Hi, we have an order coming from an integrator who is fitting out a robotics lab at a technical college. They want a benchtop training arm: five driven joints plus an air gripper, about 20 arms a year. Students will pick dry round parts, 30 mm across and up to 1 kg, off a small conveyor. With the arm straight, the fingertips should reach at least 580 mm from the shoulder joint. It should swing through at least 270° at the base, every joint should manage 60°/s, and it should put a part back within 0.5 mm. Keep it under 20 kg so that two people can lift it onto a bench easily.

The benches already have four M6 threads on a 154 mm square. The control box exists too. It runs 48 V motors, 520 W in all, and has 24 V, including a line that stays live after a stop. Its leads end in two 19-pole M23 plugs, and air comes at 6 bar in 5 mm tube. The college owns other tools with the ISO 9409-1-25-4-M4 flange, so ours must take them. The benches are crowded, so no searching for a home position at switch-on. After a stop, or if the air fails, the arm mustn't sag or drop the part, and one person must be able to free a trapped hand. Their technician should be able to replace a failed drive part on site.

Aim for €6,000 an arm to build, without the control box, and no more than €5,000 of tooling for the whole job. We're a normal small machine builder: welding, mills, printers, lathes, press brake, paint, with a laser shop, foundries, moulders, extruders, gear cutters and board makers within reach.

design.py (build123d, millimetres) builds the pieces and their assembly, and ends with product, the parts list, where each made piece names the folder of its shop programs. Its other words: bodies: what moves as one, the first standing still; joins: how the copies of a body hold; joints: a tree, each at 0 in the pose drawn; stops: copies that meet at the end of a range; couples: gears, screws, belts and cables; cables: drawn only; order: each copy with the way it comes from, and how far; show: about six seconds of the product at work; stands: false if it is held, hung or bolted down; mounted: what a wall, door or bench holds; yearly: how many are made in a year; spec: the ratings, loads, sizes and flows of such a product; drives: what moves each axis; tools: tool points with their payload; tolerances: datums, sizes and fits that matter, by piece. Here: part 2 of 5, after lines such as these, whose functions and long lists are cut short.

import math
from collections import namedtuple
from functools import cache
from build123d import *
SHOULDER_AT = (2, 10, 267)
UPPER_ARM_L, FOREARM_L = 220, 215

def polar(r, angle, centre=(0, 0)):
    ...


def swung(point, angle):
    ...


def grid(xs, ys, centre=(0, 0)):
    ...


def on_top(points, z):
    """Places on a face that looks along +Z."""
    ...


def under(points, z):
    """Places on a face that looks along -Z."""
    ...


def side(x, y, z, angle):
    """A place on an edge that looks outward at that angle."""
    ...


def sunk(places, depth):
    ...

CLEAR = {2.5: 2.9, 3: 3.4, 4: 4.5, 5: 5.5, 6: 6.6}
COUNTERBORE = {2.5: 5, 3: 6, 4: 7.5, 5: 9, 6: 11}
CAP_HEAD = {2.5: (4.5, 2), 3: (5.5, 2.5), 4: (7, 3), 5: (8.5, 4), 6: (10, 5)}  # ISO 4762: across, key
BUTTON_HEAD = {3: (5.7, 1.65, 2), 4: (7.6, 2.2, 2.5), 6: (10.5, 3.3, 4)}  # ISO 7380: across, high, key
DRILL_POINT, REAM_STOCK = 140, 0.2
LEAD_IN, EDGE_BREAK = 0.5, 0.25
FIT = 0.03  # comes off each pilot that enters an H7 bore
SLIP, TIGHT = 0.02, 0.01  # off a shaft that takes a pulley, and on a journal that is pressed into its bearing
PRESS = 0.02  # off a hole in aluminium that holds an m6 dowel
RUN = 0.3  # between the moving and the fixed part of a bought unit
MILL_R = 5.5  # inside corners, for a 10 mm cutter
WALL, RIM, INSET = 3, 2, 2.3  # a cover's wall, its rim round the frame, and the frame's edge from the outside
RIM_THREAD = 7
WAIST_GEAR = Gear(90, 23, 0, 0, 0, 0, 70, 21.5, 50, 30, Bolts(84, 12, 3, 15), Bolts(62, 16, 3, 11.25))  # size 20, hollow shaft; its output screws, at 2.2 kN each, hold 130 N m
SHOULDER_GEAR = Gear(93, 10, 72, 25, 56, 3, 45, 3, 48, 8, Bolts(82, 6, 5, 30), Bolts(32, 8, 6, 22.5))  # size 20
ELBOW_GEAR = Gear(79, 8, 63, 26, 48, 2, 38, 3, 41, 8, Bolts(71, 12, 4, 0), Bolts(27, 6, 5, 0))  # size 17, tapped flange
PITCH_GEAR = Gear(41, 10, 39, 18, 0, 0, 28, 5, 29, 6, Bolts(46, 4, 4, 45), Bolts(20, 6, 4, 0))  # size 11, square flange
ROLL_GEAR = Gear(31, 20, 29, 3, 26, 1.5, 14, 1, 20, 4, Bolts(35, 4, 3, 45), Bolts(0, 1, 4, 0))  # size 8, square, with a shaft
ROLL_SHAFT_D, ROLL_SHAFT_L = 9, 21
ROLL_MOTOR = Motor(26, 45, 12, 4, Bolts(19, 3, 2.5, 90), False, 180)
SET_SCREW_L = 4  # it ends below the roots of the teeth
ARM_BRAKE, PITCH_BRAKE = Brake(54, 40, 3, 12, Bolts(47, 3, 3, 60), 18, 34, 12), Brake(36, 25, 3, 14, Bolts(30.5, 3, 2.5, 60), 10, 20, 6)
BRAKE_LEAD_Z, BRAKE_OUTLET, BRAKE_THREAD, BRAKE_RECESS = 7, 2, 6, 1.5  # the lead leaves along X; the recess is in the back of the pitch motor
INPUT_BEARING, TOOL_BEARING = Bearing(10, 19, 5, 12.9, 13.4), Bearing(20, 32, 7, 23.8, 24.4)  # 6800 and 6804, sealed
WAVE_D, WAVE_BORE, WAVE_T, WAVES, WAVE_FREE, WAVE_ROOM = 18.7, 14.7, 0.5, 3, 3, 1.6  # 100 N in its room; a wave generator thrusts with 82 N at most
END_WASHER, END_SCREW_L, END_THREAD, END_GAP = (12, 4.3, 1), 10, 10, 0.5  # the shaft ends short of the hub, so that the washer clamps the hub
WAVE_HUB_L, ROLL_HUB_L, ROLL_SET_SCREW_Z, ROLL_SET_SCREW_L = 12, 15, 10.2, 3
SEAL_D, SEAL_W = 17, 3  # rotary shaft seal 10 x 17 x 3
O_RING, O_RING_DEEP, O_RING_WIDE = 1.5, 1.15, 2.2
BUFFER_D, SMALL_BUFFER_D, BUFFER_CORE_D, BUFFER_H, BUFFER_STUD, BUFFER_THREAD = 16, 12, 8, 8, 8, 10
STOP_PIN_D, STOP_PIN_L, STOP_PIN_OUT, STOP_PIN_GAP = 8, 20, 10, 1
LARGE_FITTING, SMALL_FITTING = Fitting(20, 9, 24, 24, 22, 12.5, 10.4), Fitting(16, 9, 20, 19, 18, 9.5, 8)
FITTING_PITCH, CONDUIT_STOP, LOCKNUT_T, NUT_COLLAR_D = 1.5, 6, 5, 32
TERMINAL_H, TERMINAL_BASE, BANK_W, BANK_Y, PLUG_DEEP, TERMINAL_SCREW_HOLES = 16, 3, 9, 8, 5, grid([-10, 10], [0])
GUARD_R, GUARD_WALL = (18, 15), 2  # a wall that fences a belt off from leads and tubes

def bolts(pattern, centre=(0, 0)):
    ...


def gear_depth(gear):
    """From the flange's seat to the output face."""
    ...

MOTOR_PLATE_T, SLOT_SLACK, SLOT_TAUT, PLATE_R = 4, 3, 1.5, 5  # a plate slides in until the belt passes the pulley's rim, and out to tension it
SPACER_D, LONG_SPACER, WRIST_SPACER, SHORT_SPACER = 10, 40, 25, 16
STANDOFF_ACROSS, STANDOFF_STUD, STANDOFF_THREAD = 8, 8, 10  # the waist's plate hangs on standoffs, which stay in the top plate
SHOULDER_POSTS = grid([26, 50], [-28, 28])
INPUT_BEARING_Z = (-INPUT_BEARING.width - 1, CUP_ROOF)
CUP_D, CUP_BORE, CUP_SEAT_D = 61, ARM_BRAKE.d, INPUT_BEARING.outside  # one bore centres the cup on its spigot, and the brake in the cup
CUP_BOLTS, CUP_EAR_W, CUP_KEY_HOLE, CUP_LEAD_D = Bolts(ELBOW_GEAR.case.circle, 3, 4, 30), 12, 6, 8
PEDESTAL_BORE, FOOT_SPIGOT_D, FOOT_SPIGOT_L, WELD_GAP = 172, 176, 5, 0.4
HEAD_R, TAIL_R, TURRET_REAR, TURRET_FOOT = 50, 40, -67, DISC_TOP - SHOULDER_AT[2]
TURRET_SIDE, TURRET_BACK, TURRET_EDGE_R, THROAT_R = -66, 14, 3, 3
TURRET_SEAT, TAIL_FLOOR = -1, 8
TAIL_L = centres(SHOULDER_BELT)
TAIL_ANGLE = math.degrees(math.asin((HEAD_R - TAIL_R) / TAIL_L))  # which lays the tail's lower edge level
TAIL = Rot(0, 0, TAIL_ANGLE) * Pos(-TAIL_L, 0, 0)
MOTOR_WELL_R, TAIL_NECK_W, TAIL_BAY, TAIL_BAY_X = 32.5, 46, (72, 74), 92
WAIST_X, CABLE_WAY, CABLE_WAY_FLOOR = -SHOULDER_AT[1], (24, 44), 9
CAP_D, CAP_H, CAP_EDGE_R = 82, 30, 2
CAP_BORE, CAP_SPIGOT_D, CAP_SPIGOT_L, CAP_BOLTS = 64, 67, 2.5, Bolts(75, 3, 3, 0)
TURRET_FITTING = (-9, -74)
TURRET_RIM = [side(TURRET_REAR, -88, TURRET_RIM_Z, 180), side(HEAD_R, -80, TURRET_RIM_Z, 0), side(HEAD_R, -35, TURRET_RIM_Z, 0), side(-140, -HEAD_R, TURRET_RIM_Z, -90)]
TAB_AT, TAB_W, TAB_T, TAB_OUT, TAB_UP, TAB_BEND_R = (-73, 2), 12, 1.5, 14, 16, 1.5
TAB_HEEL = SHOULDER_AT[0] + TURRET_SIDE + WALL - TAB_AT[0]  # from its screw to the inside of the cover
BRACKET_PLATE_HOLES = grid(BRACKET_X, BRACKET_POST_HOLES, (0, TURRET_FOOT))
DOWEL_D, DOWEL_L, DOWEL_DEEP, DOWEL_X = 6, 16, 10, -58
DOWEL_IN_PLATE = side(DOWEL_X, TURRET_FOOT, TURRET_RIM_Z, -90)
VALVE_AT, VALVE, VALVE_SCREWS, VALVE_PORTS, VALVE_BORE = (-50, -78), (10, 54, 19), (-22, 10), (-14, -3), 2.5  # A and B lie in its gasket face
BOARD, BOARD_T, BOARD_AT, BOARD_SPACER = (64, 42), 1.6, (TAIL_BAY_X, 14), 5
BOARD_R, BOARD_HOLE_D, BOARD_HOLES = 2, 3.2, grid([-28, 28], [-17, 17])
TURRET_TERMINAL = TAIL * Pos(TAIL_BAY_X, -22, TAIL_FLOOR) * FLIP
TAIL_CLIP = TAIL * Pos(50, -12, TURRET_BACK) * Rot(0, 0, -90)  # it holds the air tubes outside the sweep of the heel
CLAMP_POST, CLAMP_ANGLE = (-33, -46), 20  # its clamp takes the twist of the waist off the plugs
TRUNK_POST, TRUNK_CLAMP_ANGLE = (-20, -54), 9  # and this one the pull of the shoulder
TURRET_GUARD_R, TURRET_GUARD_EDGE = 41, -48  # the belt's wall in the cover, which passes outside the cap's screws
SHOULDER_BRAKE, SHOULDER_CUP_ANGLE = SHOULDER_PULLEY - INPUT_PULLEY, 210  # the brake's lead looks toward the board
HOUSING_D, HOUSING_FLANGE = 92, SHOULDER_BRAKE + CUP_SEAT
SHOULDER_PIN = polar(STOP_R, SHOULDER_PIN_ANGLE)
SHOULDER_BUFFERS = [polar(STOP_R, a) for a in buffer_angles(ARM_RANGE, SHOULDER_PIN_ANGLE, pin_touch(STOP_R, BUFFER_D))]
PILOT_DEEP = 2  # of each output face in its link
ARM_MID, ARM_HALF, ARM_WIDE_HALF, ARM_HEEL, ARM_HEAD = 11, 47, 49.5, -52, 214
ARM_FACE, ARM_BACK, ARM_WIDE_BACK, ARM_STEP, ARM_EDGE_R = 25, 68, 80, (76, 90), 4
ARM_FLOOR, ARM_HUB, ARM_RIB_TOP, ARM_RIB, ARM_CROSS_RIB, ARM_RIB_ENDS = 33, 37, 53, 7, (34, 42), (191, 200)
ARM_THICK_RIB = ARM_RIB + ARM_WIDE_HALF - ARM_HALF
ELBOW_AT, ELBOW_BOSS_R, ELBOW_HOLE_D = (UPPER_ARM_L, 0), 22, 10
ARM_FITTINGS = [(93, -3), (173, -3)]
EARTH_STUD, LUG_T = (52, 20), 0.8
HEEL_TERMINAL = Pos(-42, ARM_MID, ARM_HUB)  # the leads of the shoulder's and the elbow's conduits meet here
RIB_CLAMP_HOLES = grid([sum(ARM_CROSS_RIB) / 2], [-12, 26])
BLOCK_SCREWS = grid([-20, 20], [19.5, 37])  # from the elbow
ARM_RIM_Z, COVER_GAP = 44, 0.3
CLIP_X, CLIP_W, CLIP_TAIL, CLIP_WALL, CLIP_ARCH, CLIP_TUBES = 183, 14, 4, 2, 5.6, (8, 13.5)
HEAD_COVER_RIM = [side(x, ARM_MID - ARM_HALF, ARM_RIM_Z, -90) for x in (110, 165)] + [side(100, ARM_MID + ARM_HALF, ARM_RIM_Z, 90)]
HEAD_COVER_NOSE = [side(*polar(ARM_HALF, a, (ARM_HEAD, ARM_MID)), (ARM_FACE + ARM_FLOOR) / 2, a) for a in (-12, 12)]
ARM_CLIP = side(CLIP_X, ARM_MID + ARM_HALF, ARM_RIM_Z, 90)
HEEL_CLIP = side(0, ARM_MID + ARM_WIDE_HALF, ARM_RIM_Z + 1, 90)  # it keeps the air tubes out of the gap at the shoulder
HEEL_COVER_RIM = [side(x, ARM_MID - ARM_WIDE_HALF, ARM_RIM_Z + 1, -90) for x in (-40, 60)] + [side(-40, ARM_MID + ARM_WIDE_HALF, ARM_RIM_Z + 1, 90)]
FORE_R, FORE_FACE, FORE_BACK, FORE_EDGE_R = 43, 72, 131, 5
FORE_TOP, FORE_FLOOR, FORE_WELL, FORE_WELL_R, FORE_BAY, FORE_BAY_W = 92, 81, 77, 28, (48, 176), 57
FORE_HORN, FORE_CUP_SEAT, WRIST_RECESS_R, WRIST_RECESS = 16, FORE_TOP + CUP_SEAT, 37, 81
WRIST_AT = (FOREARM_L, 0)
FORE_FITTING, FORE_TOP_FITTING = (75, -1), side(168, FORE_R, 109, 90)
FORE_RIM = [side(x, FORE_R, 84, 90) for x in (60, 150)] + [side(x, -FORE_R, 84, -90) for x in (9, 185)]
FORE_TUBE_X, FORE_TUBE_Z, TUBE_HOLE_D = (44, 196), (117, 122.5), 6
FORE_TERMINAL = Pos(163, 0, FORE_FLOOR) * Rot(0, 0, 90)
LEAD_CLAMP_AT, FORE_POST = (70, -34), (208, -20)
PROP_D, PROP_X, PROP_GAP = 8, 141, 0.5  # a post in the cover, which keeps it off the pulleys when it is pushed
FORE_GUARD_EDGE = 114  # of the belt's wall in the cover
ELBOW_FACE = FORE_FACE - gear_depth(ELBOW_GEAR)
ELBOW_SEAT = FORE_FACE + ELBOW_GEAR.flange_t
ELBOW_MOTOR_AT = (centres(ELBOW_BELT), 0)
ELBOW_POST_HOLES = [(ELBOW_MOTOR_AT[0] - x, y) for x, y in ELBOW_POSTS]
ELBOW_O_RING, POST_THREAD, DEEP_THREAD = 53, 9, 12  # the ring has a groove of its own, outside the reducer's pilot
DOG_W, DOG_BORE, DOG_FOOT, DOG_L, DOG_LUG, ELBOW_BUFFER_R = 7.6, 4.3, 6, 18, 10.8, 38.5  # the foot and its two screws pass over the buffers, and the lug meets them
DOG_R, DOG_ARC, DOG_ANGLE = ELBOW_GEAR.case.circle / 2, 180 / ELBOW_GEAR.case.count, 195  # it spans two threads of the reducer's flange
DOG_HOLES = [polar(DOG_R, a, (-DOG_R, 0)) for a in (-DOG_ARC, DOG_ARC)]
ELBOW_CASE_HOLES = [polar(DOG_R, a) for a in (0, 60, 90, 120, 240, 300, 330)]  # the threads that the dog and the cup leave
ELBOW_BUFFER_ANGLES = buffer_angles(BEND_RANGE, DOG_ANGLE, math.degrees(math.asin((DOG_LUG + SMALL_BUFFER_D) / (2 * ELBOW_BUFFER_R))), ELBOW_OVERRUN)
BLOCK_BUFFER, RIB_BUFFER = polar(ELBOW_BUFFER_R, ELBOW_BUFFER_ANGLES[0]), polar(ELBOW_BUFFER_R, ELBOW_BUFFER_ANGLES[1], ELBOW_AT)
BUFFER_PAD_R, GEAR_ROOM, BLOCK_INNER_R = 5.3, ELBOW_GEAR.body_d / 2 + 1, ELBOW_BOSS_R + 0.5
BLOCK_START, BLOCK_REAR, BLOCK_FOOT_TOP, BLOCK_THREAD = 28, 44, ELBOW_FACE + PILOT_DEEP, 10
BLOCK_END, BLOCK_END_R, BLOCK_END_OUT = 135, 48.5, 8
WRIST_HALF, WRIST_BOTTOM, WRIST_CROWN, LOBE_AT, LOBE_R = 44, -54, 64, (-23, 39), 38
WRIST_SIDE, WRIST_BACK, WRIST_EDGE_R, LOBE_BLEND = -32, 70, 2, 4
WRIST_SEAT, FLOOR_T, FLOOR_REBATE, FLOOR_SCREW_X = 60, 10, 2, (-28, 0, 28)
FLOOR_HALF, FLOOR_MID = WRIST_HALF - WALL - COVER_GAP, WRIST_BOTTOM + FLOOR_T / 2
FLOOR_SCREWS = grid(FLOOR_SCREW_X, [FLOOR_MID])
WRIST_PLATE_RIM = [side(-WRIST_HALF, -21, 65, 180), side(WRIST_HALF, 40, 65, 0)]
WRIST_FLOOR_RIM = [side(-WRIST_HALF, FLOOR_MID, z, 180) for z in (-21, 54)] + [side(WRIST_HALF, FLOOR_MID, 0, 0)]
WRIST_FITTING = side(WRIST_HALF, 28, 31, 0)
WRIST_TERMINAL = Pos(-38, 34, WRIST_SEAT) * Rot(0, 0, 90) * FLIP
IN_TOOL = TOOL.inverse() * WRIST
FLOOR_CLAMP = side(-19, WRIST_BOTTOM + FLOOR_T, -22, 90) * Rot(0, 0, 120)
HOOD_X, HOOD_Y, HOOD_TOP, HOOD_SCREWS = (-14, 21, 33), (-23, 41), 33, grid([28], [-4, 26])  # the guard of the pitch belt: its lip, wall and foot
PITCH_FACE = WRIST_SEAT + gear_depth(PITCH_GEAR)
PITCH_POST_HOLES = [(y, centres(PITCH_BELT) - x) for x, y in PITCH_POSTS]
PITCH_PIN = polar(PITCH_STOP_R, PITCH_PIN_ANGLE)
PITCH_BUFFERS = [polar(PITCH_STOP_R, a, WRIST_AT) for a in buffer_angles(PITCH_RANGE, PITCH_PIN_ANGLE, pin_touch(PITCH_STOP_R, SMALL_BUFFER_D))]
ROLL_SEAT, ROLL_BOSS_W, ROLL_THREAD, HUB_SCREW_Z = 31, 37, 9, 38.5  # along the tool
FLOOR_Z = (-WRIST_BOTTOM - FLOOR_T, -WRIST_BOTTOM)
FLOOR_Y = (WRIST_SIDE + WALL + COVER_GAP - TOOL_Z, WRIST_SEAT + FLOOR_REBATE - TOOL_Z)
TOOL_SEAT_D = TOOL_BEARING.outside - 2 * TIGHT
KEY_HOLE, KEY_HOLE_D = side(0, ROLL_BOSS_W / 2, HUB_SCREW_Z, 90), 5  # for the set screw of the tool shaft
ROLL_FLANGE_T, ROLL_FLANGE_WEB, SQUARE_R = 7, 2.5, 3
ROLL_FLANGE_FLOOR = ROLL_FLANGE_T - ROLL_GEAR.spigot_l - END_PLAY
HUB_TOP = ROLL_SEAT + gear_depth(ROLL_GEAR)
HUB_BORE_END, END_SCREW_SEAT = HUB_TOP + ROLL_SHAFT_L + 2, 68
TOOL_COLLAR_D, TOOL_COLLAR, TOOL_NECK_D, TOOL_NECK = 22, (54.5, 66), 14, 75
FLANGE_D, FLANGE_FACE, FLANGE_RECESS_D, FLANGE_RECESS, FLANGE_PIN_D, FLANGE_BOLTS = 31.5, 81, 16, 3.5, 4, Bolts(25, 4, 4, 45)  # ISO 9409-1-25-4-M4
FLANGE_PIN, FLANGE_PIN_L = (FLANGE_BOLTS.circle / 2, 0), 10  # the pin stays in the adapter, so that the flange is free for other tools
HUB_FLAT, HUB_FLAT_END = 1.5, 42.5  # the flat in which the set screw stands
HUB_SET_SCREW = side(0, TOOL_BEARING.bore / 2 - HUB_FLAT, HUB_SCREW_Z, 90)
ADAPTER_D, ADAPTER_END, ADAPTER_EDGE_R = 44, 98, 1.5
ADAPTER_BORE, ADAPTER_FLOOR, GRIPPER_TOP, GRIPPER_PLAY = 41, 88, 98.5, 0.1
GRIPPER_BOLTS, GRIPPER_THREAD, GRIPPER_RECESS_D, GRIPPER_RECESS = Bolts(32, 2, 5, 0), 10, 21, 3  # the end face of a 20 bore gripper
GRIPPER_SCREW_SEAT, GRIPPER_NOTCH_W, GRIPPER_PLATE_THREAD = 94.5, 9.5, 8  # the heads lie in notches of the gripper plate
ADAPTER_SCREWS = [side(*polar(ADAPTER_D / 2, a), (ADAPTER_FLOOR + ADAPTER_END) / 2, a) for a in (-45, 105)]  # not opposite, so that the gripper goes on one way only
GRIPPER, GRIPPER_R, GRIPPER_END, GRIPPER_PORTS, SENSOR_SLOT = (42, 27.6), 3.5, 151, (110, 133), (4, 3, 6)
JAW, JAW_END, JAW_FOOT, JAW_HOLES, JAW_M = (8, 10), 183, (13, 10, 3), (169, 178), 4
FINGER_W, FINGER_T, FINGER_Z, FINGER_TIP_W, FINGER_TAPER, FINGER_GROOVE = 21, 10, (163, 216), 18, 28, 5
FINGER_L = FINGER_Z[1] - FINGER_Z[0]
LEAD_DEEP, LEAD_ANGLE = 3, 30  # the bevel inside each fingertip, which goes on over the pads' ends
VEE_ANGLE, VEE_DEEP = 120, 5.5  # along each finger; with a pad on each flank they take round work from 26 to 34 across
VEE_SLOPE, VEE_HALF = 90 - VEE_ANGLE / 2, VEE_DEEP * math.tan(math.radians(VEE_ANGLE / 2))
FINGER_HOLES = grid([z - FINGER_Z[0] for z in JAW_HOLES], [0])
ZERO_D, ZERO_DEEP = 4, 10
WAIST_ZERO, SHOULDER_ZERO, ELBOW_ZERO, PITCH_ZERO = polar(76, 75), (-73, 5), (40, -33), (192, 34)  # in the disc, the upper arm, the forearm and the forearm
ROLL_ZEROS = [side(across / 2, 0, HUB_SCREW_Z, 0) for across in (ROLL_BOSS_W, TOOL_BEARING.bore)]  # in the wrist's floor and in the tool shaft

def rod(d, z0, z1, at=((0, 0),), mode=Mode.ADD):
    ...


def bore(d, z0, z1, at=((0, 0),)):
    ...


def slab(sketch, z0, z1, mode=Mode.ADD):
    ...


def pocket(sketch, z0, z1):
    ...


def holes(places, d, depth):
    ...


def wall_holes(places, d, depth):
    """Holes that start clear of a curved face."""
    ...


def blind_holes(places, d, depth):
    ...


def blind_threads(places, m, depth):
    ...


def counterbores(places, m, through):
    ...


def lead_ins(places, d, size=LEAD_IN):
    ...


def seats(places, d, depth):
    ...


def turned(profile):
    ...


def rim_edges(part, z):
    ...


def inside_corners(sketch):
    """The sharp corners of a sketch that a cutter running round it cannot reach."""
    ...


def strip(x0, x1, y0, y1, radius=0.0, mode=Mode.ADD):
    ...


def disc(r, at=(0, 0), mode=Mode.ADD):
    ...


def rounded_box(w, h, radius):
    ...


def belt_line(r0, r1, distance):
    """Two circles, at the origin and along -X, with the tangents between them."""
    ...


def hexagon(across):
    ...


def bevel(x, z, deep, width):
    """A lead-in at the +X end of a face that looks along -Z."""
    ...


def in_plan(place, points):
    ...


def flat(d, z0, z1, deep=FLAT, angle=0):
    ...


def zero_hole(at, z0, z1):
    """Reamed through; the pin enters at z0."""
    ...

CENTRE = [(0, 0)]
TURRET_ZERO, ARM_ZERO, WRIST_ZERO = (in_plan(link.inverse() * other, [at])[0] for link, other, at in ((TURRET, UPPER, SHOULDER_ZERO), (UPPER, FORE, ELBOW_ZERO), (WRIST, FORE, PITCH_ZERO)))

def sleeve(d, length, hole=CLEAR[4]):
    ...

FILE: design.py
def turret_outline(inset):
    with BuildSketch() as s:
        add(belt_line(HEAD_R - inset, TAIL_R - inset, TAIL_L), rotation=TAIL_ANGLE)
        strip(TURRET_REAR + inset, HEAD_R - inset, TURRET_FOOT, 0)
        fillet(inside_corners(s), THROAT_R + inset)
    return s.sketch


def tail_pocket():
    with BuildSketch() as s:
        disc(MOTOR_WELL_R)
        strip(0, TAIL_BAY_X, -TAIL_NECK_W / 2, TAIL_NECK_W / 2)
        strip(TAIL_BAY_X - TAIL_BAY[0] / 2, TAIL_BAY_X + TAIL_BAY[0] / 2, -TAIL_BAY[1] / 2, TAIL_BAY[1] / 2, MILL_R)
    return TAIL * s.sketch


def cable_way():
    with BuildSketch() as s:
        strip(WAIST_X - CABLE_WAY[0] / 2, WAIST_X + CABLE_WAY[0] / 2, TURRET_FOOT - 2 * MILL_R, TURRET_FOOT + CABLE_WAY[1], MILL_R)
    return s.sketch


TAIL_THREADS = in_plan(TAIL * Pos(BOARD_AT), BOARD_HOLES) + in_plan(TURRET_TERMINAL, TERMINAL_SCREW_HOLES) + in_plan(TAIL_CLIP, CENTRE)
VALVE_SCREW_HOLES, VALVE_PORT_HOLES = grid([0], VALVE_SCREWS, VALVE_AT), grid([0], VALVE_PORTS, VALVE_AT)


def make_turret_plate():
    thick = TURRET_BACK - TURRET_SEAT
    with BuildPart() as p:
        slab(turret_outline(INSET), TURRET_SEAT, TURRET_BACK)
        pocket(tail_pocket(), TURRET_SEAT, TAIL_FLOOR)
        pocket(cable_way(), TURRET_SEAT, CABLE_WAY_FLOOR)
        seats(under(CENTRE, TURRET_SEAT), SHOULDER_GEAR.body_d, thick)
        bore(5, TURRET_SEAT, TURRET_BACK, bolts(SHOULDER_GEAR.case) + SHOULDER_BUFFERS + VALVE_PORT_HOLES)
        blind_threads(under(in_plan(TAIL, SHOULDER_POSTS) + [CLAMP_POST, TRUNK_POST], TURRET_SEAT), 4, POST_THREAD)
        blind_threads(under(VALVE_SCREW_HOLES, TURRET_SEAT), 3, RIM_THREAD)
        bore(3, TAIL_FLOOR, TURRET_BACK, TAIL_THREADS)
        counterbores(on_top(BRACKET_PLATE_HOLES, TURRET_BACK), 6, thick)
        zero_hole(TURRET_ZERO, TURRET_BACK, TURRET_SEAT)
        blind_threads(sunk(TURRET_RIM, INSET), 3, RIM_THREAD)
        blind_holes([DOWEL_IN_PLATE], DOWEL_D, DOWEL_DEEP)
    return p.part


def turret_guard(grow):
    with BuildSketch() as s:
        add(belt_line(GUARD_R[0] + grow, GUARD_R[1] + grow, TAIL_L), rotation=TAIL_ANGLE)
        disc(TURRET_GUARD_R + grow)
    return s.sketch


def make_turret_cover():
    with BuildPart() as p:
        slab(turret_outline(0), TURRET_SIDE, TURRET_BACK)
        fillet(rim_edges(p, TURRET_SIDE).filter_by(lambda e: e.center().Y > TURRET_FOOT + 1), TURRET_EDGE_R)
        pocket(turret_outline(WALL), TURRET_SIDE + WALL, TURRET_BACK)
        pocket(turret_outline(RIM), TURRET_SEAT, TURRET_BACK)
        slab(turret_guard(GUARD_WALL), TURRET_SIDE + WALL, TURRET_GUARD_EDGE)
        pocket(turret_guard(0), TURRET_SIDE + WALL, TURRET_GUARD_EDGE)
        bore(CAP_SPIGOT_D + WELD_GAP, TURRET_SIDE, TURRET_SIDE + WALL)
        bore(CLEAR[3], TURRET_SIDE, TURRET_SIDE + WALL, bolts(CAP_BOLTS))
        rod(NUT_COLLAR_D, TURRET_SIDE + WALL, TURRET_SIDE + WALL + LOCKNUT_T, [TURRET_FITTING])  # it holds the gland's nut
        pocket(Pos(TURRET_FITTING) * hexagon(LARGE_FITTING.across + COVER_GAP), TURRET_SIDE + WALL, TURRET_SIDE + WALL + LOCKNUT_T)
        bore(LARGE_FITTING.thread + 0.5, TURRET_SIDE, TURRET_SIDE + WALL, [TURRET_FITTING])
        wall_holes(TURRET_RIM, CLEAR[3], WALL)
        with Locations((TAB_AT[1] - SHOULDER_AT[1], TURRET_FOOT, TURRET_SIDE)):
            Box(TAB_W + 1, 2 * (TAB_T + TAB_BEND_R), 2 * WALL, mode=Mode.SUBTRACT)  # notch for the tab
    return p.part


def make_cover_tab():
    with BuildPart() as p:
        with BuildSketch(Plane.XZ) as s:
            strip(TAB_HEEL - TAB_OUT - TAB_T, TAB_HEEL + TAB_T, 0, TAB_T)
            strip(TAB_HEEL, TAB_HEEL + TAB_T, 0, TAB_UP)
            fillet(s.vertices().sort_by_distance((TAB_HEEL, TAB_T, 0))[0], TAB_BEND_R)
            fillet(s.vertices().sort_by_distance((TAB_HEEL + TAB_T, 0, 0))[0], TAB_BEND_R + TAB_T)
        extrude(amount=TAB_W / 2, both=True)
        bore(CLEAR[3], 0, TAB_T)
    return p.part


CAP_PROFILE = [(0, CAP_H), (CAP_D, CAP_H, -CAP_EDGE_R), (CAP_D, 0), (CAP_SPIGOT_D, 0), (CAP_SPIGOT_D, -CAP_SPIGOT_L, 0.3), (CAP_BORE, -CAP_SPIGOT_L), (CAP_BORE, CAP_H - WALL), (0, CAP_H - WALL)]


def make_shoulder_cap():
    with BuildPart() as p:
        turned(CAP_PROFILE)
        blind_threads(under(bolts(CAP_BOLTS), 0), 3, RIM_THREAD)
    return p.part


def groove_d(o_ring):
    return o_ring + 2 * O_RING_WIDE


SPIGOT_END = SHOULDER_GEAR.flange_t + SHOULDER_GEAR.spigot_l + LEAD_IN
HOUSING_GROOVE, HOUSING_BEARING = (groove_d(SHOULDER_GEAR.spigot_d), SHOULDER_GEAR.flange_t + O_RING_DEEP), SHOULDER_BRAKE + INPUT_BEARING_Z[0]
HOUSING_OUTSIDE = [(CUP_BORE - FIT, SHOULDER_BRAKE, 0.3), (CUP_BORE - FIT, HOUSING_FLANGE), (HOUSING_D, HOUSING_FLANGE, LEAD_IN), (HOUSING_D, SHOULDER_GEAR.flange_t, LEAD_IN)]
HOUSING_PILOT = [(HOUSING_GROOVE[0], SHOULDER_GEAR.flange_t), HOUSING_GROOVE, (SHOULDER_GEAR.spigot_d, HOUSING_GROOVE[1], 0.3), (SHOULDER_GEAR.spigot_d, SPIGOT_END), (SEAL_D, SPIGOT_END, 0.3)]
HOUSING_SEAT = [(SEAL_D, HOUSING_BEARING), (INPUT_BEARING.outside, HOUSING_BEARING), (INPUT_BEARING.outside, SHOULDER_BRAKE, LEAD_IN)]
HOUSING_CUP_HOLES, HOUSING_BRAKE_HOLES = (in_plan(Rot(0, 0, SHOULDER_CUP_ANGLE), bolts(pattern)) for pattern in (CUP_BOLTS, ARM_BRAKE.bolts))


def make_input_housing():
    with BuildPart() as p:
        turned(HOUSING_OUTSIDE + HOUSING_PILOT + HOUSING_SEAT)
        bore(CLEAR[5], SHOULDER_GEAR.flange_t, HOUSING_FLANGE, bolts(SHOULDER_GEAR.case))
        bore(CUP_BOLTS.m, SHOULDER_GEAR.flange_t, HOUSING_FLANGE, HOUSING_CUP_HOLES)
        blind_threads(on_top(HOUSING_BRAKE_HOLES, SHOULDER_BRAKE), ARM_BRAKE.bolts.m, BRAKE_THREAD)
    return p.part


def make_junction_board():
    with BuildPart() as p:
        slab(rounded_box(*BOARD, BOARD_R), 0, BOARD_T)
        bore(BOARD_HOLE_D, 0, BOARD_T, BOARD_HOLES)
    return p.part


# ================================================================ Upper arm
def arm_outline(inset):
    wide, slim = ARM_WIDE_HALF - inset, ARM_HALF - inset
    edge = [(ARM_HEEL, wide), (ARM_STEP[0], wide), (ARM_STEP[1], slim), (ARM_HEAD, slim)]
    with BuildSketch() as s:
        Polygon(*[(x, ARM_MID - y) for x, y in edge], *[(x, ARM_MID + y) for x, y in reversed(edge)], align=None)
        disc(wide, (ARM_HEEL, ARM_MID))
        disc(slim, (ARM_HEAD, ARM_MID))
    return s.sketch


def heel_pocket():
    half = ARM_WIDE_HALF - INSET - ARM_RIB
    with BuildSketch() as s:
        disc(half, (ARM_HEEL, ARM_MID))
        strip(ARM_HEEL, ARM_CROSS_RIB[0], ARM_MID - half, ARM_MID + half)
        fillet(s.vertices().group_by(Axis.X)[-1], 2 * MILL_R)
    return s.sketch


def arm_ribs():
    """All of the upper arm's frame that stands to full height, with the heel not yet hollowed."""
    half, far = ARM_HALF - INSET - ARM_RIB, UPPER_ARM_L + 2 * ARM_HALF
    with BuildSketch() as s:
        add(arm_outline(INSET))
        strip(ARM_CROSS_RIB[1], far, ARM_MID - half, ARM_MID + half, 2 * MILL_R, Mode.SUBTRACT)
        strip(ARM_RIB_ENDS[0], far, -ARM_HALF, ARM_MID, mode=Mode.SUBTRACT)
        strip(ARM_RIB_ENDS[1], far, ARM_MID, 2 * ARM_HALF, mode=Mode.SUBTRACT)
        disc(BUFFER_PAD_R, RIB_BUFFER)
        strip(ARM_RIB_ENDS[0], RIB_BUFFER[0] + BUFFER_PAD_R, ARM_MID - half - ARM_RIB, RIB_BUFFER[1])
        fillet(inside_corners(s), MILL_R)
    return s.sketch


ARM_BLOCK_HOLES = [(UPPER_ARM_L + x, y) for x, y in BLOCK_SCREWS]
ARM_MOUTHS = {"Elbow centre": ([ELBOW_AT], ELBOW_HOLE_D), "Elbow screws": (bolts(ELBOW_GEAR.output, ELBOW_AT), COUNTERBORE[5]),
              "Stop block and earth stud": (ARM_BLOCK_HOLES + [EARTH_STUD], COUNTERBORE[4])}  # they lie open to the hand, so their edges are broken
ARM_RIM = sunk(HEEL_COVER_RIM + HEAD_COVER_RIM + [ARM_CLIP, HEEL_CLIP], INSET)


def make_upper_arm_frame():
    with BuildPart() as p:
        slab(arm_outline(INSET), ARM_FACE, ARM_FLOOR)
        slab(arm_ribs(), ARM_FLOOR, ARM_RIB_TOP)
        pocket(heel_pocket(), ARM_HUB, ARM_RIB_TOP)
        rod(2 * ELBOW_BOSS_R, ARM_FLOOR, ELBOW_FACE + PILOT_DEEP, [ELBOW_AT])
        seats(under(CENTRE, ARM_FACE), SHOULDER_GEAR.boss_d, PILOT_DEEP)
        bore(CLEAR[6], ARM_FACE, ARM_HUB, bolts(SHOULDER_GEAR.output))
        seats(under([SHOULDER_PIN], ARM_FACE), STOP_PIN_D - PRESS, ARM_HUB - ARM_FACE)
        seats(on_top([ELBOW_AT], ELBOW_FACE + PILOT_DEEP), ELBOW_GEAR.boss_d, PILOT_DEEP)
        bore(ELBOW_HOLE_D, ARM_FACE, ELBOW_FACE, [ELBOW_AT])
        counterbores(under(bolts(ELBOW_GEAR.output, ELBOW_AT), ARM_FACE), 5, ELBOW_FACE - ARM_FACE)
        counterbores(under(ARM_BLOCK_HOLES + [EARTH_STUD], ARM_FACE), 4, ARM_FLOOR - ARM_FACE)
        for at, d in ARM_MOUTHS.values():
            lead_ins(under(at, ARM_FACE), d, EDGE_BREAK)
        bore(LARGE_FITTING.thread, ARM_FACE, ARM_FLOOR, ARM_FITTINGS)
        blind_threads(on_top([RIB_BUFFER], ARM_RIB_TOP), 5, BUFFER_THREAD)
        blind_threads(on_top(RIB_CLAMP_HOLES, ARM_RIB_TOP), 4, DEEP_THREAD)
        blind_threads(on_top(in_plan(HEEL_TERMINAL, TERMINAL_SCREW_HOLES), ARM_HUB), 3, BRAKE_THREAD)
        zero_hole(SHOULDER_ZERO, ARM_HUB, ARM_FACE)
        blind_holes(on_top([ARM_ZERO], ARM_RIB_TOP), ZERO_D - REAM_STOCK, ZERO_DEEP + 1)
        zero_hole(ARM_ZERO, ARM_RIB_TOP, ARM_RIB_TOP - ZERO_DEEP)
        holes(ARM_RIM, 3, ARM_THICK_RIB)
        blind_threads(sunk(HEAD_COVER_NOSE, INSET), 3, RIM_THREAD)
    return p.part


def arm_section(x, half, back, inset):
    with BuildSketch(Plane.YZ.offset(x)) as s:
        strip(ARM_MID - half + inset, ARM_MID + half - inset, ARM_FACE, back - inset)
        fillet(s.vertices().group_by(Axis.Y)[-1], ARM_EDGE_R - inset)
    return s.sketch


def arm_end(x_round, x_square, half, back, inset):
    """One end of the upper arm's skin, or of the room inside it."""
    with BuildPart() as p:
        with BuildSketch(Plane.XY.offset(ARM_FACE)):
            disc(half - inset, (x_round, ARM_MID))
            strip(min(x_round, x_square), max(x_round, x_square), ARM_MID - half + inset, ARM_MID + half - inset)
        extrude(amount=back - inset - ARM_FACE)
        fillet(rim_edges(p, back - inset).filter_by(lambda e: abs(e.center().X - x_square) > 1), ARM_EDGE_R - inset)
    return p.part


def heel_skin(inset):
    with BuildPart() as p:
        add(arm_end(ARM_HEEL, ARM_STEP[0], ARM_WIDE_HALF, ARM_WIDE_BACK, inset))
        loft([arm_section(ARM_STEP[0], ARM_WIDE_HALF, ARM_WIDE_BACK, inset), arm_section(ARM_STEP[1], ARM_HALF, ARM_BACK, inset)], ruled=True)
    return p.part


def make_heel_cover():
    with BuildPart() as p:
        add(heel_skin(0))
        add(heel_skin(WALL), mode=Mode.SUBTRACT)
        pocket(arm_outline(RIM), ARM_FACE, ARM_RIB_TOP)
        wall_holes(HEEL_COVER_RIM + [HEEL_CLIP], CLEAR[3], WALL)
    return p.part


def elbow_window():
    """Room for the reducer, and for the stop dog's sweep."""
    start, end = ELBOW_BUFFER_ANGLES
    with BuildSketch() as s:
        disc(GEAR_ROOM - 0.2, ELBOW_AT)
        SlotArc(Edge.make_three_point_arc(*[polar(DOG_R - 1, a, ELBOW_AT) for a in (start, (start + end) / 2, end)]), DOG_W + 4)
        strip(UPPER_ARM_L - DOG_R - DOG_W / 2 - 1, UPPER_ARM_L + GEAR_ROOM - 0.2, 0, ARM_MID + COVER_GAP)
    return s.sketch


def head_cover(sense):
    """One of two halves, which slide out from under the forearm."""
    with BuildPart() as p:
        add(arm_end(ARM_HEAD, ARM_STEP[1] + COVER_GAP, ARM_HALF, ARM_BACK, 0))
        add(arm_end(ARM_HEAD, ARM_STEP[1], ARM_HALF, ARM_BACK, WALL), mode=Mode.SUBTRACT)
        pocket(arm_outline(RIM), ARM_FACE, ARM_RIB_TOP)
        pocket(elbow_window(), ARM_RIB_TOP, ARM_BACK)
        wall_holes(HEAD_COVER_RIM + HEAD_COVER_NOSE + [ARM_CLIP], CLEAR[3], WALL)
        split(bisect_by=Plane((0, ARM_MID + sense * COVER_GAP / 2, 0), z_dir=(0, sense, 0)))
    return p.part


def make_front_head_cover():
    return head_cover(-1)


def make_rear_head_cover():
    return head_cover(1)


def block_outline(inner_r):
    corner = swung((BLOCK_END_R, BLOCK_END_OUT), BLOCK_END)
    with BuildSketch() as s:
        Polygon((0, 0), polar(2 * ARM_HALF, BLOCK_START), (corner[0] + BLOCK_REAR - corner[1], BLOCK_REAR), corner, swung((0, BLOCK_END_OUT), BLOCK_END), align=None)
        disc(ARM_HALF - WALL - 0.5, (ARM_HEAD - UPPER_ARM_L, ARM_MID), Mode.INTERSECT)
        disc(inner_r, mode=Mode.SUBTRACT)
    return s.sketch


def make_stop_block():
    with BuildPart() as p:
        slab(block_outline(BLOCK_INNER_R), ARM_FLOOR, BLOCK_FOOT_TOP)
        slab(block_outline(GEAR_ROOM), BLOCK_FOOT_TOP, ARM_RIB_TOP)
        blind_threads(under(BLOCK_SCREWS, ARM_FLOOR), 4, BLOCK_THREAD)
        blind_threads(on_top([BLOCK_BUFFER], ARM_RIB_TOP), 5, BUFFER_THREAD)
    return p.part


def make_tube_clip():
    with BuildPart() as p:
        with BuildSketch(Plane.XZ) as s:
            strip(-CLIP_TAIL, CLIP_TUBES[0], 0, WALL)
            strip(CLIP_TUBES[0] - CLIP_ARCH / 2 - CLIP_WALL, CLIP_TUBES[1] + CLIP_ARCH / 2 + CLIP_WALL, 0, CLIP_ARCH + CLIP_WALL)
            fillet(s.vertices().group_by(Axis.Y)[-1], 2 * CLIP_WALL)
            strip(CLIP_TUBES[0] - CLIP_ARCH / 2, CLIP_TUBES[1] + CLIP_ARCH / 2, -CLIP_ARCH, CLIP_ARCH, CLIP_WALL, Mode.SUBTRACT)
        extrude(amount=CLIP_W / 2, both=True)
        bore(CLEAR[3], 0, WALL)
    return p.part


# ================================================================ Forearm
def fore_outline(inset):
    with BuildSketch() as s:
        with Locations((FOREARM_L / 2, 0)):
            SlotCenterToCenter(FOREARM_L, 2 * (FORE_R - inset))
    return s.sketch

def fore_beyond_elbow():
    """The frame less the room for the flanges of the reducer and the bearing cup."""
    with BuildSketch() as s:
        add(fore_outline(INSET))
        disc(ELBOW_GEAR.flange_d / 2 + 0.5, mode=Mode.SUBTRACT)
        strip(-2 * FORE_R, FORE_HORN, -FORE_R, FORE_R, mode=Mode.SUBTRACT)
    return s.sketch


def fore_bay():
    with BuildSketch() as s:
        strip(*FORE_BAY, -FORE_BAY_W / 2, FORE_BAY_W / 2, 1.2 * MILL_R)
    return s.sketch


FORE_SPIGOT_END, FORE_BEARING = ELBOW_SEAT + ELBOW_GEAR.spigot_l + LEAD_IN, FORE_TOP + INPUT_BEARING_Z[0]


def make_forearm_frame():
    with BuildPart() as p:
        slab(fore_beyond_elbow(), FORE_FACE, FORE_TOP)
        slab(fore_outline(INSET), ELBOW_SEAT, FORE_CUP_SEAT)
        rod(CUP_BORE - FIT, FORE_CUP_SEAT, FORE_TOP)
        pocket(fore_bay(), FORE_FLOOR, FORE_TOP)
        bore(2 * FORE_WELL_R, FORE_WELL, FORE_FLOOR, [ELBOW_MOTOR_AT])
        with BuildSketch(Plane.XY.offset(ELBOW_SEAT)):
            disc(groove_d(ELBOW_O_RING) / 2)
            disc(ELBOW_O_RING / 2, mode=Mode.SUBTRACT)
        extrude(amount=O_RING_DEEP, mode=Mode.SUBTRACT)
        bore(ELBOW_GEAR.spigot_d, ELBOW_SEAT, FORE_SPIGOT_END)
        lead_ins(under(CENTRE, ELBOW_SEAT), ELBOW_GEAR.spigot_d, 0.3)
        bore(SEAL_D, ELBOW_SEAT, FORE_TOP)
        lead_ins(under(CENTRE, FORE_SPIGOT_END), SEAL_D, 0.3)
        seats(on_top(CENTRE, FORE_TOP), INPUT_BEARING.outside, FORE_TOP - FORE_BEARING)
        bore(CLEAR[4], ELBOW_SEAT, FORE_CUP_SEAT, ELBOW_CASE_HOLES + bolts(CUP_BOLTS))
        blind_threads(on_top(bolts(ARM_BRAKE.bolts), FORE_TOP), ARM_BRAKE.bolts.m, BRAKE_THREAD)
        blind_threads(on_top(ELBOW_POST_HOLES + [LEAD_CLAMP_AT], FORE_TOP), 4, DEEP_THREAD)
        bore(LARGE_FITTING.thread, FORE_FACE, FORE_FLOOR, [FORE_FITTING])
        blind_threads(on_top(in_plan(FORE_TERMINAL, TERMINAL_SCREW_HOLES), FORE_FLOOR), 3, BRAKE_THREAD)
        bore(2 * WRIST_RECESS_R, FORE_FACE, WRIST_RECESS, [WRIST_AT])
        seats(under([WRIST_AT], WRIST_RECESS), PITCH_GEAR.boss_d, PITCH_FACE - WRIST_RECESS)
        bore(CLEAR[4], WRIST_RECESS, FORE_TOP, bolts(PITCH_GEAR.output, WRIST_AT))
        bore(5, WRIST_RECESS, FORE_TOP, PITCH_BUFFERS)
        bore(4, WRIST_RECESS, FORE_TOP, [FORE_POST])
        zero_hole(ELBOW_ZERO, FORE_TOP, FORE_FACE)
        zero_hole(PITCH_ZERO, FORE_TOP, FORE_FACE)
        blind_threads(sunk(FORE_RIM, INSET), 3, RIM_THREAD)
    return p.part


def belt_guard():
    with BuildSketch() as s:
        add(belt_line(GUARD_R[0] + GUARD_WALL, GUARD_R[1] + GUARD_WALL, ELBOW_MOTOR_AT[0]), rotation=180)
        add(belt_line(*GUARD_R, ELBOW_MOTOR_AT[0]), rotation=180, mode=Mode.SUBTRACT)
    return s.sketch


def make_forearm_cover():
    with BuildPart() as p:
        slab(fore_outline(0), FORE_FACE, FORE_BACK)
        fillet(rim_edges(p, FORE_BACK), FORE_EDGE_R)
        pocket(fore_outline(WALL), FORE_FACE, FORE_BACK - WALL)
        pocket(fore_outline(RIM), FORE_FACE, FORE_TOP)
        slab(belt_guard(), FORE_GUARD_EDGE, FORE_BACK - WALL)
        rod(PROP_D, FORE_TOP + SHORT_SPACER + MOTOR_PLATE_T + PROP_GAP, FORE_BACK - WALL, [(PROP_X, 0)])
        wall_holes(FORE_RIM, CLEAR[3], WALL)
        wall_holes([FORE_TOP_FITTING], SMALL_FITTING.thread + 0.5, WALL)
        with BuildSketch(*[side(x, FORE_R, sum(FORE_TUBE_Z) / 2, 90) for x in FORE_TUBE_X]):
            SlotCenterToCenter(FORE_TUBE_Z[1] - FORE_TUBE_Z[0], TUBE_HOLE_D)
        extrude(amount=-WALL, mode=Mode.SUBTRACT)
    return p.part


def dog_outline():
    with BuildSketch() as s:
        SlotArc(Edge.make_three_point_arc(DOG_HOLES[0], (0, 0), DOG_HOLES[1]), DOG_W)
    return s.sketch


def dog_lug():
    with BuildSketch() as s:
        add(dog_outline())
        Rectangle(2 * DOG_W, DOG_LUG, mode=Mode.INTERSECT)
    return s.sketch


def make_stop_dog():
    with BuildPart() as p:
        slab(dog_outline(), 0, DOG_FOOT)
        slab(dog_lug(), DOG_FOOT, DOG_L)
        bore(DOG_BORE, 0, DOG_FOOT, DOG_HOLES)
    return p.part


# ================================================================ Wrist
def wrist_outline(inset):
    with BuildSketch() as s:
        strip(inset - WRIST_HALF, WRIST_HALF - inset, WRIST_BOTTOM, WRIST_CROWN)
        disc(WRIST_HALF - inset, (0, WRIST_CROWN))
        disc(LOBE_R - inset, LOBE_AT)
        fillet(inside_corners(s), LOBE_BLEND + inset)
    return s.sketch


def floor_rebate():
    with BuildSketch() as s:
        strip(-WRIST_HALF - MILL_R, WRIST_HALF + MILL_R, WRIST_BOTTOM - FLOOR_T / 2, WRIST_BOTTOM + FLOOR_T, MILL_R)
    return s.sketch


def make_wrist_plate():
    thick = WRIST_BACK - WRIST_SEAT
    with BuildPart() as p:
        slab(wrist_outline(INSET), WRIST_SEAT, WRIST_BACK)
        pocket(floor_rebate(), WRIST_SEAT, WRIST_SEAT + FLOOR_REBATE)
        seats(under(CENTRE, WRIST_SEAT), PITCH_GEAR.body_d, thick)
        bore(4, WRIST_SEAT, WRIST_BACK, bolts(PITCH_GEAR.case) + PITCH_POST_HOLES)
        bore(3, WRIST_SEAT, WRIST_BACK, in_plan(WRIST_TERMINAL, TERMINAL_SCREW_HOLES) + HOOD_SCREWS)
        seats(on_top([PITCH_PIN], WRIST_BACK), STOP_PIN_D - PRESS, thick)
        zero_hole(WRIST_ZERO, WRIST_BACK, WRIST_SEAT)
        counterbores(on_top(FLOOR_SCREWS, WRIST_BACK), 4, thick)
        blind_threads(sunk(WRIST_PLATE_RIM, INSET), 3, RIM_THREAD)
    return p.part


def floor_outline():
    with BuildSketch() as s:
        strip(-FLOOR_HALF, FLOOR_HALF, *FLOOR_Y)
    return s.sketch


FLOOR_EDGE_HOLES = [IN_TOOL * place for place in on_top(FLOOR_SCREWS, WRIST_SEAT + FLOOR_REBATE)]
FLOOR_RIM = [IN_TOOL * place for place in sunk(WRIST_FLOOR_RIM, WALL + COVER_GAP)]


def make_wrist_floor():
    with BuildPart() as p:
        slab(floor_outline(), *FLOOR_Z)
        slab(rounded_box(ROLL_BOSS_W, ROLL_BOSS_W, SQUARE_R), ROLL_SEAT, FLOOR_Z[0])
        seats(under(CENTRE, ROLL_SEAT), ROLL_GEAR.body_d, FLOOR_Z[1] - ROLL_SEAT)
        seats(on_top(CENTRE, FLOOR_Z[1]), TOOL_SEAT_D, TOOL_BEARING.width)
        blind_threads(under(bolts(ROLL_GEAR.case), ROLL_SEAT), 3, ROLL_THREAD)
        holes([KEY_HOLE], KEY_HOLE_D, 6)
        seats(ROLL_ZEROS[:1], ZERO_D, 6)
        holes([IN_TOOL * FLOOR_CLAMP], 4, FLOOR_T)
        blind_threads(FLOOR_EDGE_HOLES, 4, BLOCK_THREAD)
        blind_threads(FLOOR_RIM, 3, RIM_THREAD)
    return p.part


def make_wrist_cover():
    with BuildPart() as p:
        slab(wrist_outline(0), WRIST_SIDE, WRIST_BACK)
        fillet(rim_edges(p, WRIST_SIDE).filter_by(lambda e: e.center().Y > WRIST_BOTTOM + 1), WRIST_EDGE_R)
        pocket(wrist_outline(WALL), WRIST_SIDE + WALL, WRIST_BACK)
        pocket(wrist_outline(RIM), WRIST_SEAT, WRIST_BACK)
        wall_holes(WRIST_PLATE_RIM + WRIST_FLOOR_RIM, CLEAR[3], WALL)
        wall_holes([WRIST_FITTING], SMALL_FITTING.thread + 0.5, WALL)
    return p.part


def make_pitch_belt_guard():
    """It keeps the trunk's loop off the belt, and slides out sideways."""
    lip, wall, foot = HOOD_X
    with BuildPart() as p:
        with BuildSketch(Plane.XZ.offset(-HOOD_Y[0])):
            strip(lip, wall + GUARD_WALL, HOOD_TOP, WRIST_SEAT)
            strip(wall, foot, WRIST_SEAT - WALL, WRIST_SEAT)
        extrude(amount=HOOD_Y[0] - HOOD_Y[1])
        with BuildSketch(Plane.XY.offset(WRIST_SEAT)):
            strip(lip, wall, HOOD_Y[0] + GUARD_WALL, HOOD_Y[1])
        extrude(amount=HOOD_TOP + GUARD_WALL - WRIST_SEAT, mode=Mode.SUBTRACT)
        bore(CLEAR[3], WRIST_SEAT - WALL, WRIST_SEAT, HOOD_SCREWS)
    return p.part


def make_roll_motor_flange():
    with BuildPart() as p:
        slab(rounded_box(ROLL_GEAR.flange_d, ROLL_GEAR.flange_d, SQUARE_R), 0, ROLL_FLANGE_T)
        seats(under(CENTRE, 0), ROLL_MOTOR.pilot_d, ROLL_FLANGE_T)
        seats(on_top(CENTRE, ROLL_FLANGE_T), ROLL_GEAR.spigot_d, ROLL_FLANGE_T - ROLL_FLANGE_FLOOR)
        bore(CLEAR[2.5], 0, ROLL_FLANGE_T, bolts(ROLL_MOTOR.bolts))
        bore(COUNTERBORE[2.5], ROLL_FLANGE_WEB, ROLL_FLANGE_T, bolts(ROLL_MOTOR.bolts))
        bore(CLEAR[3], 0, ROLL_FLANGE_T, bolts(ROLL_GEAR.case))
    return p.part


# ================================================================ Tool
TOOL_OUTSIDE = [(FLANGE_D, FLANGE_FACE, 0.3), (FLANGE_D, TOOL_NECK), (TOOL_NECK_D, TOOL_NECK), (TOOL_NECK_D, TOOL_COLLAR[1]), (TOOL_COLLAR_D, TOOL_COLLAR[1]),
                (TOOL_COLLAR_D, TOOL_COLLAR[0], 0.3), (TOOL_BEARING.bore, TOOL_COLLAR[0]), (TOOL_BEARING.bore, HUB_TOP, LEAD_IN)]
TOOL_HUB_BORE = [(ROLL_SHAFT_D, HUB_TOP, LEAD_IN), (ROLL_SHAFT_D, HUB_BORE_END), (CLEAR[4], HUB_BORE_END)]
TOOL_FACE_BORE = [(CLEAR[4], END_SCREW_SEAT), (COUNTERBORE[4], END_SCREW_SEAT), (COUNTERBORE[4], FLANGE_FACE - FLANGE_RECESS), (FLANGE_RECESS_D, FLANGE_FACE - FLANGE_RECESS), (FLANGE_RECESS_D, FLANGE_FACE, LEAD_IN)]


def make_tool_shaft():
    with BuildPart() as p:
        turned(TOOL_OUTSIDE + TOOL_HUB_BORE + TOOL_FACE_BORE)
        bore(FLANGE_BOLTS.m, TOOL_NECK, FLANGE_FACE, bolts(FLANGE_BOLTS))
        bore(FLANGE_PIN_D, TOOL_NECK, FLANGE_FACE, [FLANGE_PIN])
        flat(TOOL_BEARING.bore, HUB_TOP, HUB_FLAT_END, HUB_FLAT, 90)
        holes([HUB_SET_SCREW], 4, TOOL_BEARING.bore / 2 - HUB_FLAT - 3)
        seats(ROLL_ZEROS[1:], ZERO_D, TOOL_BEARING.bore / 2 - 3)
    return p.part


ADAPTER_PROFILE = [(0, FLANGE_FACE - FLANGE_RECESS + 0.5), (FLANGE_RECESS_D - FIT, FLANGE_FACE - FLANGE_RECESS + 0.5, LEAD_IN), (FLANGE_RECESS_D - FIT, FLANGE_FACE),
                   (ADAPTER_D, FLANGE_FACE, -ADAPTER_EDGE_R), (ADAPTER_D, ADAPTER_END, LEAD_IN), (ADAPTER_BORE, ADAPTER_END, LEAD_IN), (ADAPTER_BORE, ADAPTER_FLOOR), (0, ADAPTER_FLOOR)]


def make_gripper_adapter():
    with BuildPart() as p:
        turned(ADAPTER_PROFILE)
        counterbores(on_top(bolts(FLANGE_BOLTS), ADAPTER_FLOOR), FLANGE_BOLTS.m, ADAPTER_FLOOR - FLANGE_FACE)
        bore(FLANGE_PIN_D - PRESS, FLANGE_FACE, ADAPTER_FLOOR, [FLANGE_PIN])
        wall_holes(ADAPTER_SCREWS, CLEAR[3], 5)
    return p.part


GRIPPER_SPIGOT_END = GRIPPER_TOP + GRIPPER_RECESS - 0.5
GRIPPER_PLATE_PROFILE = [(0, GRIPPER_SPIGOT_END), (GRIPPER_RECESS_D - FIT, GRIPPER_SPIGOT_END, 0.3), (GRIPPER_RECESS_D - FIT, GRIPPER_TOP), (ADAPTER_BORE - FIT, GRIPPER_TOP, 0.3),
                         (ADAPTER_BORE - FIT, ADAPTER_FLOOR, LEAD_IN), (0, ADAPTER_FLOOR)]
GRIPPER_PLATE_RIM = sunk(ADAPTER_SCREWS, (ADAPTER_D - ADAPTER_BORE) / 2)


def gripper_notches():
    with BuildSketch() as s:
        with PolarLocations(GRIPPER_BOLTS.circle / 2 + GRIPPER_NOTCH_W / 2, GRIPPER_BOLTS.count):
            SlotCenterToCenter(GRIPPER_NOTCH_W, GRIPPER_NOTCH_W)
    return s.sketch


def make_gripper_plate():
    """It stays on the gripper, which then comes off by two screws."""
    with BuildPart() as p:
        turned(GRIPPER_PLATE_PROFILE)
        pocket(gripper_notches(), ADAPTER_FLOOR, GRIPPER_SCREW_SEAT)
        bore(CLEAR[GRIPPER_BOLTS.m], GRIPPER_SCREW_SEAT, GRIPPER_TOP, bolts(GRIPPER_BOLTS))
        blind_threads(GRIPPER_PLATE_RIM, 3, GRIPPER_PLATE_THREAD)
    return p.part


def finger_outline():
    edge = [(0, FINGER_W / 2), (FINGER_L - FINGER_TAPER, FINGER_W / 2), (FINGER_L, FINGER_TIP_W / 2)]
    with BuildSketch() as s:
        Polygon(*[(x, -y) for x, y in edge], *reversed(edge), align=None)
        fillet(s.vertices().group_by(Axis.X)[-1], 2)
    return s.sketch


def finger_groove():
    """It locates the finger on its jaw."""
    with BuildSketch() as s:
        strip(-FINGER_W / 2, JAW_END - FINGER_Z[0] + GRIPPER_R + 0.5, -(JAW[1] + GRIPPER_PLAY) / 2, (JAW[1] + GRIPPER_PLAY) / 2, GRIPPER_R)
    return s.sketch


def make_finger():
    with BuildPart() as p:
        slab(finger_outline(), 0, FINGER_T)
        pocket(finger_groove(), 0, FINGER_GROOVE)
        with BuildSketch(Plane.YZ):
            Polygon((-VEE_HALF, 0), (VEE_HALF, 0), (0, VEE_DEEP), align=None)
        extrude(amount=FINGER_L, mode=Mode.SUBTRACT)
        bevel(FINGER_L, 0, LEAD_DEEP, FINGER_W)
        bore(CLEAR[JAW_M], 0, FINGER_T, FINGER_HOLES)
    return p.part


# ================================================================ Bought parts, to their outer sizes
RACE, CUP_WALL, OUTPUT_HUB, OUTPUT_THREAD = 1.5, 1, 12, 11


def shank(m, length):
    turned([(0, 0), (m, 0), (m, -length, 0.12 * m), (0, -length)])


def make_cap_screw(m, length):
    head, key = CAP_HEAD[m]
    with BuildPart() as p:
        shank(m, length)
        turned([(0, m), (head, m, 0.1 * m), (head, 0), (0, 0)])
        pocket(hexagon(key), 0.45 * m, m)
    return p.part


def make_button_screw(m, length):
    head, high, key = BUTTON_HEAD[m]
    with BuildPart() as p:
        shank(m, length)
        turned([(0, high), (0.5 * head, high), (0.85 * head, 0.55 * high), (head, 0.15 * high), (head, 0), (0, 0)])
        pocket(hexagon(key), 0.4 * high, high)
    return p.part


def make_set_screw(m, length=SET_SCREW_L):
    with BuildPart() as p:
        shank(m, length)
        pocket(hexagon(m / 2), -length / 2, 0)
    return p.part


def make_end_washer():
    with BuildPart() as p:
        rod(END_WASHER[0], 0, END_WASHER[2])
        bore(END_WASHER[1], 0, END_WASHER[2])
    return p.part


def make_wave_washer():
    swing = (WAVE_ROOM + 0.2 - WAVE_T) / 2
    with BuildPart() as p:
        for angle in range(15, 360, 15):
            with BuildSketch(Plane.XZ.rotated((0, 0, angle))):
                low = swing * (1 + math.sin(math.radians(WAVES * angle)))
                strip(WAVE_BORE / 2, WAVE_D / 2, low, low + WAVE_T)
        loft()
    return p.part


def make_nut(m, across, thick):
    with BuildPart() as p:
        slab(hexagon(across), 0, thick)
        bore(m, 0, thick)
    return p.part


def make_dowel(d, length):
    with BuildPart() as p:
        turned([(0, length), (d, length, 0.1 * d), (d, 0, 0.1 * d), (0, 0)])
    return p.part


def make_board_spacer():
    return sleeve(6, BOARD_SPACER, BOARD_HOLE_D)


def make_inner_ring(bearing):
    with BuildPart() as p:
        turned([(bearing.bore, bearing.width, 0.3), (bearing.inner_ring, bearing.width), (bearing.inner_ring, 0), (bearing.bore, 0, 0.3)])
    return p.part


def make_outer_ring(bearing):
    with BuildPart() as p:
        turned([(bearing.outer_ring, bearing.width - 0.3), (bearing.outside - 3, bearing.width - 0.3), (bearing.outside - 3, bearing.width), (bearing.outside, bearing.width, 0.3),
                (bearing.outside, 0, 0.3), (bearing.outside - 3, 0), (bearing.outside - 3, 0.3), (bearing.outer_ring, 0.3)])
    return p.part


def make_shaft_seal():
    shaft = INPUT_BEARING.bore + TIGHT
    with BuildPart() as p:
        turned([(SEAL_D, SEAL_W, 0.3), (SEAL_D, 0), (SEAL_D - 2, 0), (SEAL_D - 2, SEAL_W - 1), (shaft + 3, SEAL_W - 1), (shaft + 1.5, 0.3), (shaft, 0.3), (shaft, 0.8), (shaft + 1.5, SEAL_W)])
    return p.part


def make_o_ring(d):
    with BuildPart() as p:
        Torus((d + O_RING) / 2, O_RING / 2)
    return p.part


def make_standoff():
    with BuildPart() as p:
        slab(hexagon(STANDOFF_ACROSS), 0, LONG_SPACER)
        shank(4, STANDOFF_STUD)
        bore(4, LONG_SPACER - STANDOFF_THREAD, LONG_SPACER)
    return p.part


def make_gear_case(gear, tapped=False):
    """The fixed part of a strain wave unit: circular spline and the outer ring of its crossed roller bearing."""
    top = gear.flange_t + gear.spigot_l
    with BuildPart() as p:
        if gear.case.count == 4:
            slab(rounded_box(gear.flange_d, gear.flange_d, SQUARE_R), 0, gear.flange_t)
        else:
            turned([(0, gear.flange_t), (gear.flange_d - FIT, gear.flange_t), (gear.flange_d - FIT, 0, LEAD_IN), (0, 0)])
        if gear.body_l:
            turned([(0, 0), (gear.body_d - FIT, 0), (gear.body_d - FIT, -gear.body_l, LEAD_IN), (0, -gear.body_l)])
        if gear.spigot_l:
            turned([(0, top), (gear.spigot_d - FIT, top, 0.3), (gear.spigot_d - FIT, gear.flange_t), (0, gear.flange_t)])
        bore(gear.cup_d + 2 * RUN, -gear.body_l, top if gear.spigot_l else top - 1 + RUN)
        bore(gear.input_d + 2 * RUN, 0, top)
        bore(gear.cup_d + 2 * (RACE + RUN), 4 - gear.body_l - RUN, 8 - gear.body_l + RUN)
        bore(gear.case.m if tapped else CLEAR[gear.case.m], 0, gear.flange_t, bolts(gear.case))
    return p.part


def output_hub(gear):
    return -gear.body_l + min(OUTPUT_HUB, gear.body_l + gear.flange_t - 13)


def make_gear_output(gear):
    """The output flange, with the bearing's inner ring and the flexspline."""
    face = -gear_depth(gear)
    with BuildPart() as p:
        turned([(0, -gear.body_l), (gear.boss_d - FIT, -gear.body_l), (gear.boss_d - FIT, face, 0.3), (0, face)])
        rod(gear.cup_d, -gear.body_l, gear.flange_t - 1)
        rod(gear.cup_d + 2 * RACE, 4 - gear.body_l, 8 - gear.body_l)
        bore(gear.cup_d - 2 * CUP_WALL, output_hub(gear), gear.flange_t)
        if gear is WAIST_GEAR:
            bore(gear.boss_d, -RUN, 0)
            rod(gear.cup_d, -RUN, 0)
            bore(gear.input_d + 2 * RUN, face, gear.flange_t)
        if gear is ROLL_GEAR:
            turned([(0, face), (ROLL_SHAFT_D - SLIP, face), (ROLL_SHAFT_D - SLIP, face - ROLL_SHAFT_L, LEAD_IN), (0, face - ROLL_SHAFT_L)])
            flat(ROLL_SHAFT_D, face - ROLL_SHAFT_L, face - 0.5)
            face -= ROLL_SHAFT_L
        if gear is ELBOW_GEAR:
            bore(ELBOW_HOLE_D, face, face + 5)
        bore(gear.output.m, face, face + OUTPUT_THREAD, bolts(gear.output))
    return p.part


ROLL_HUB_THREAD = side(ROLL_GEAR.input_d, 0, ROLL_SET_SCREW_Z, 0)
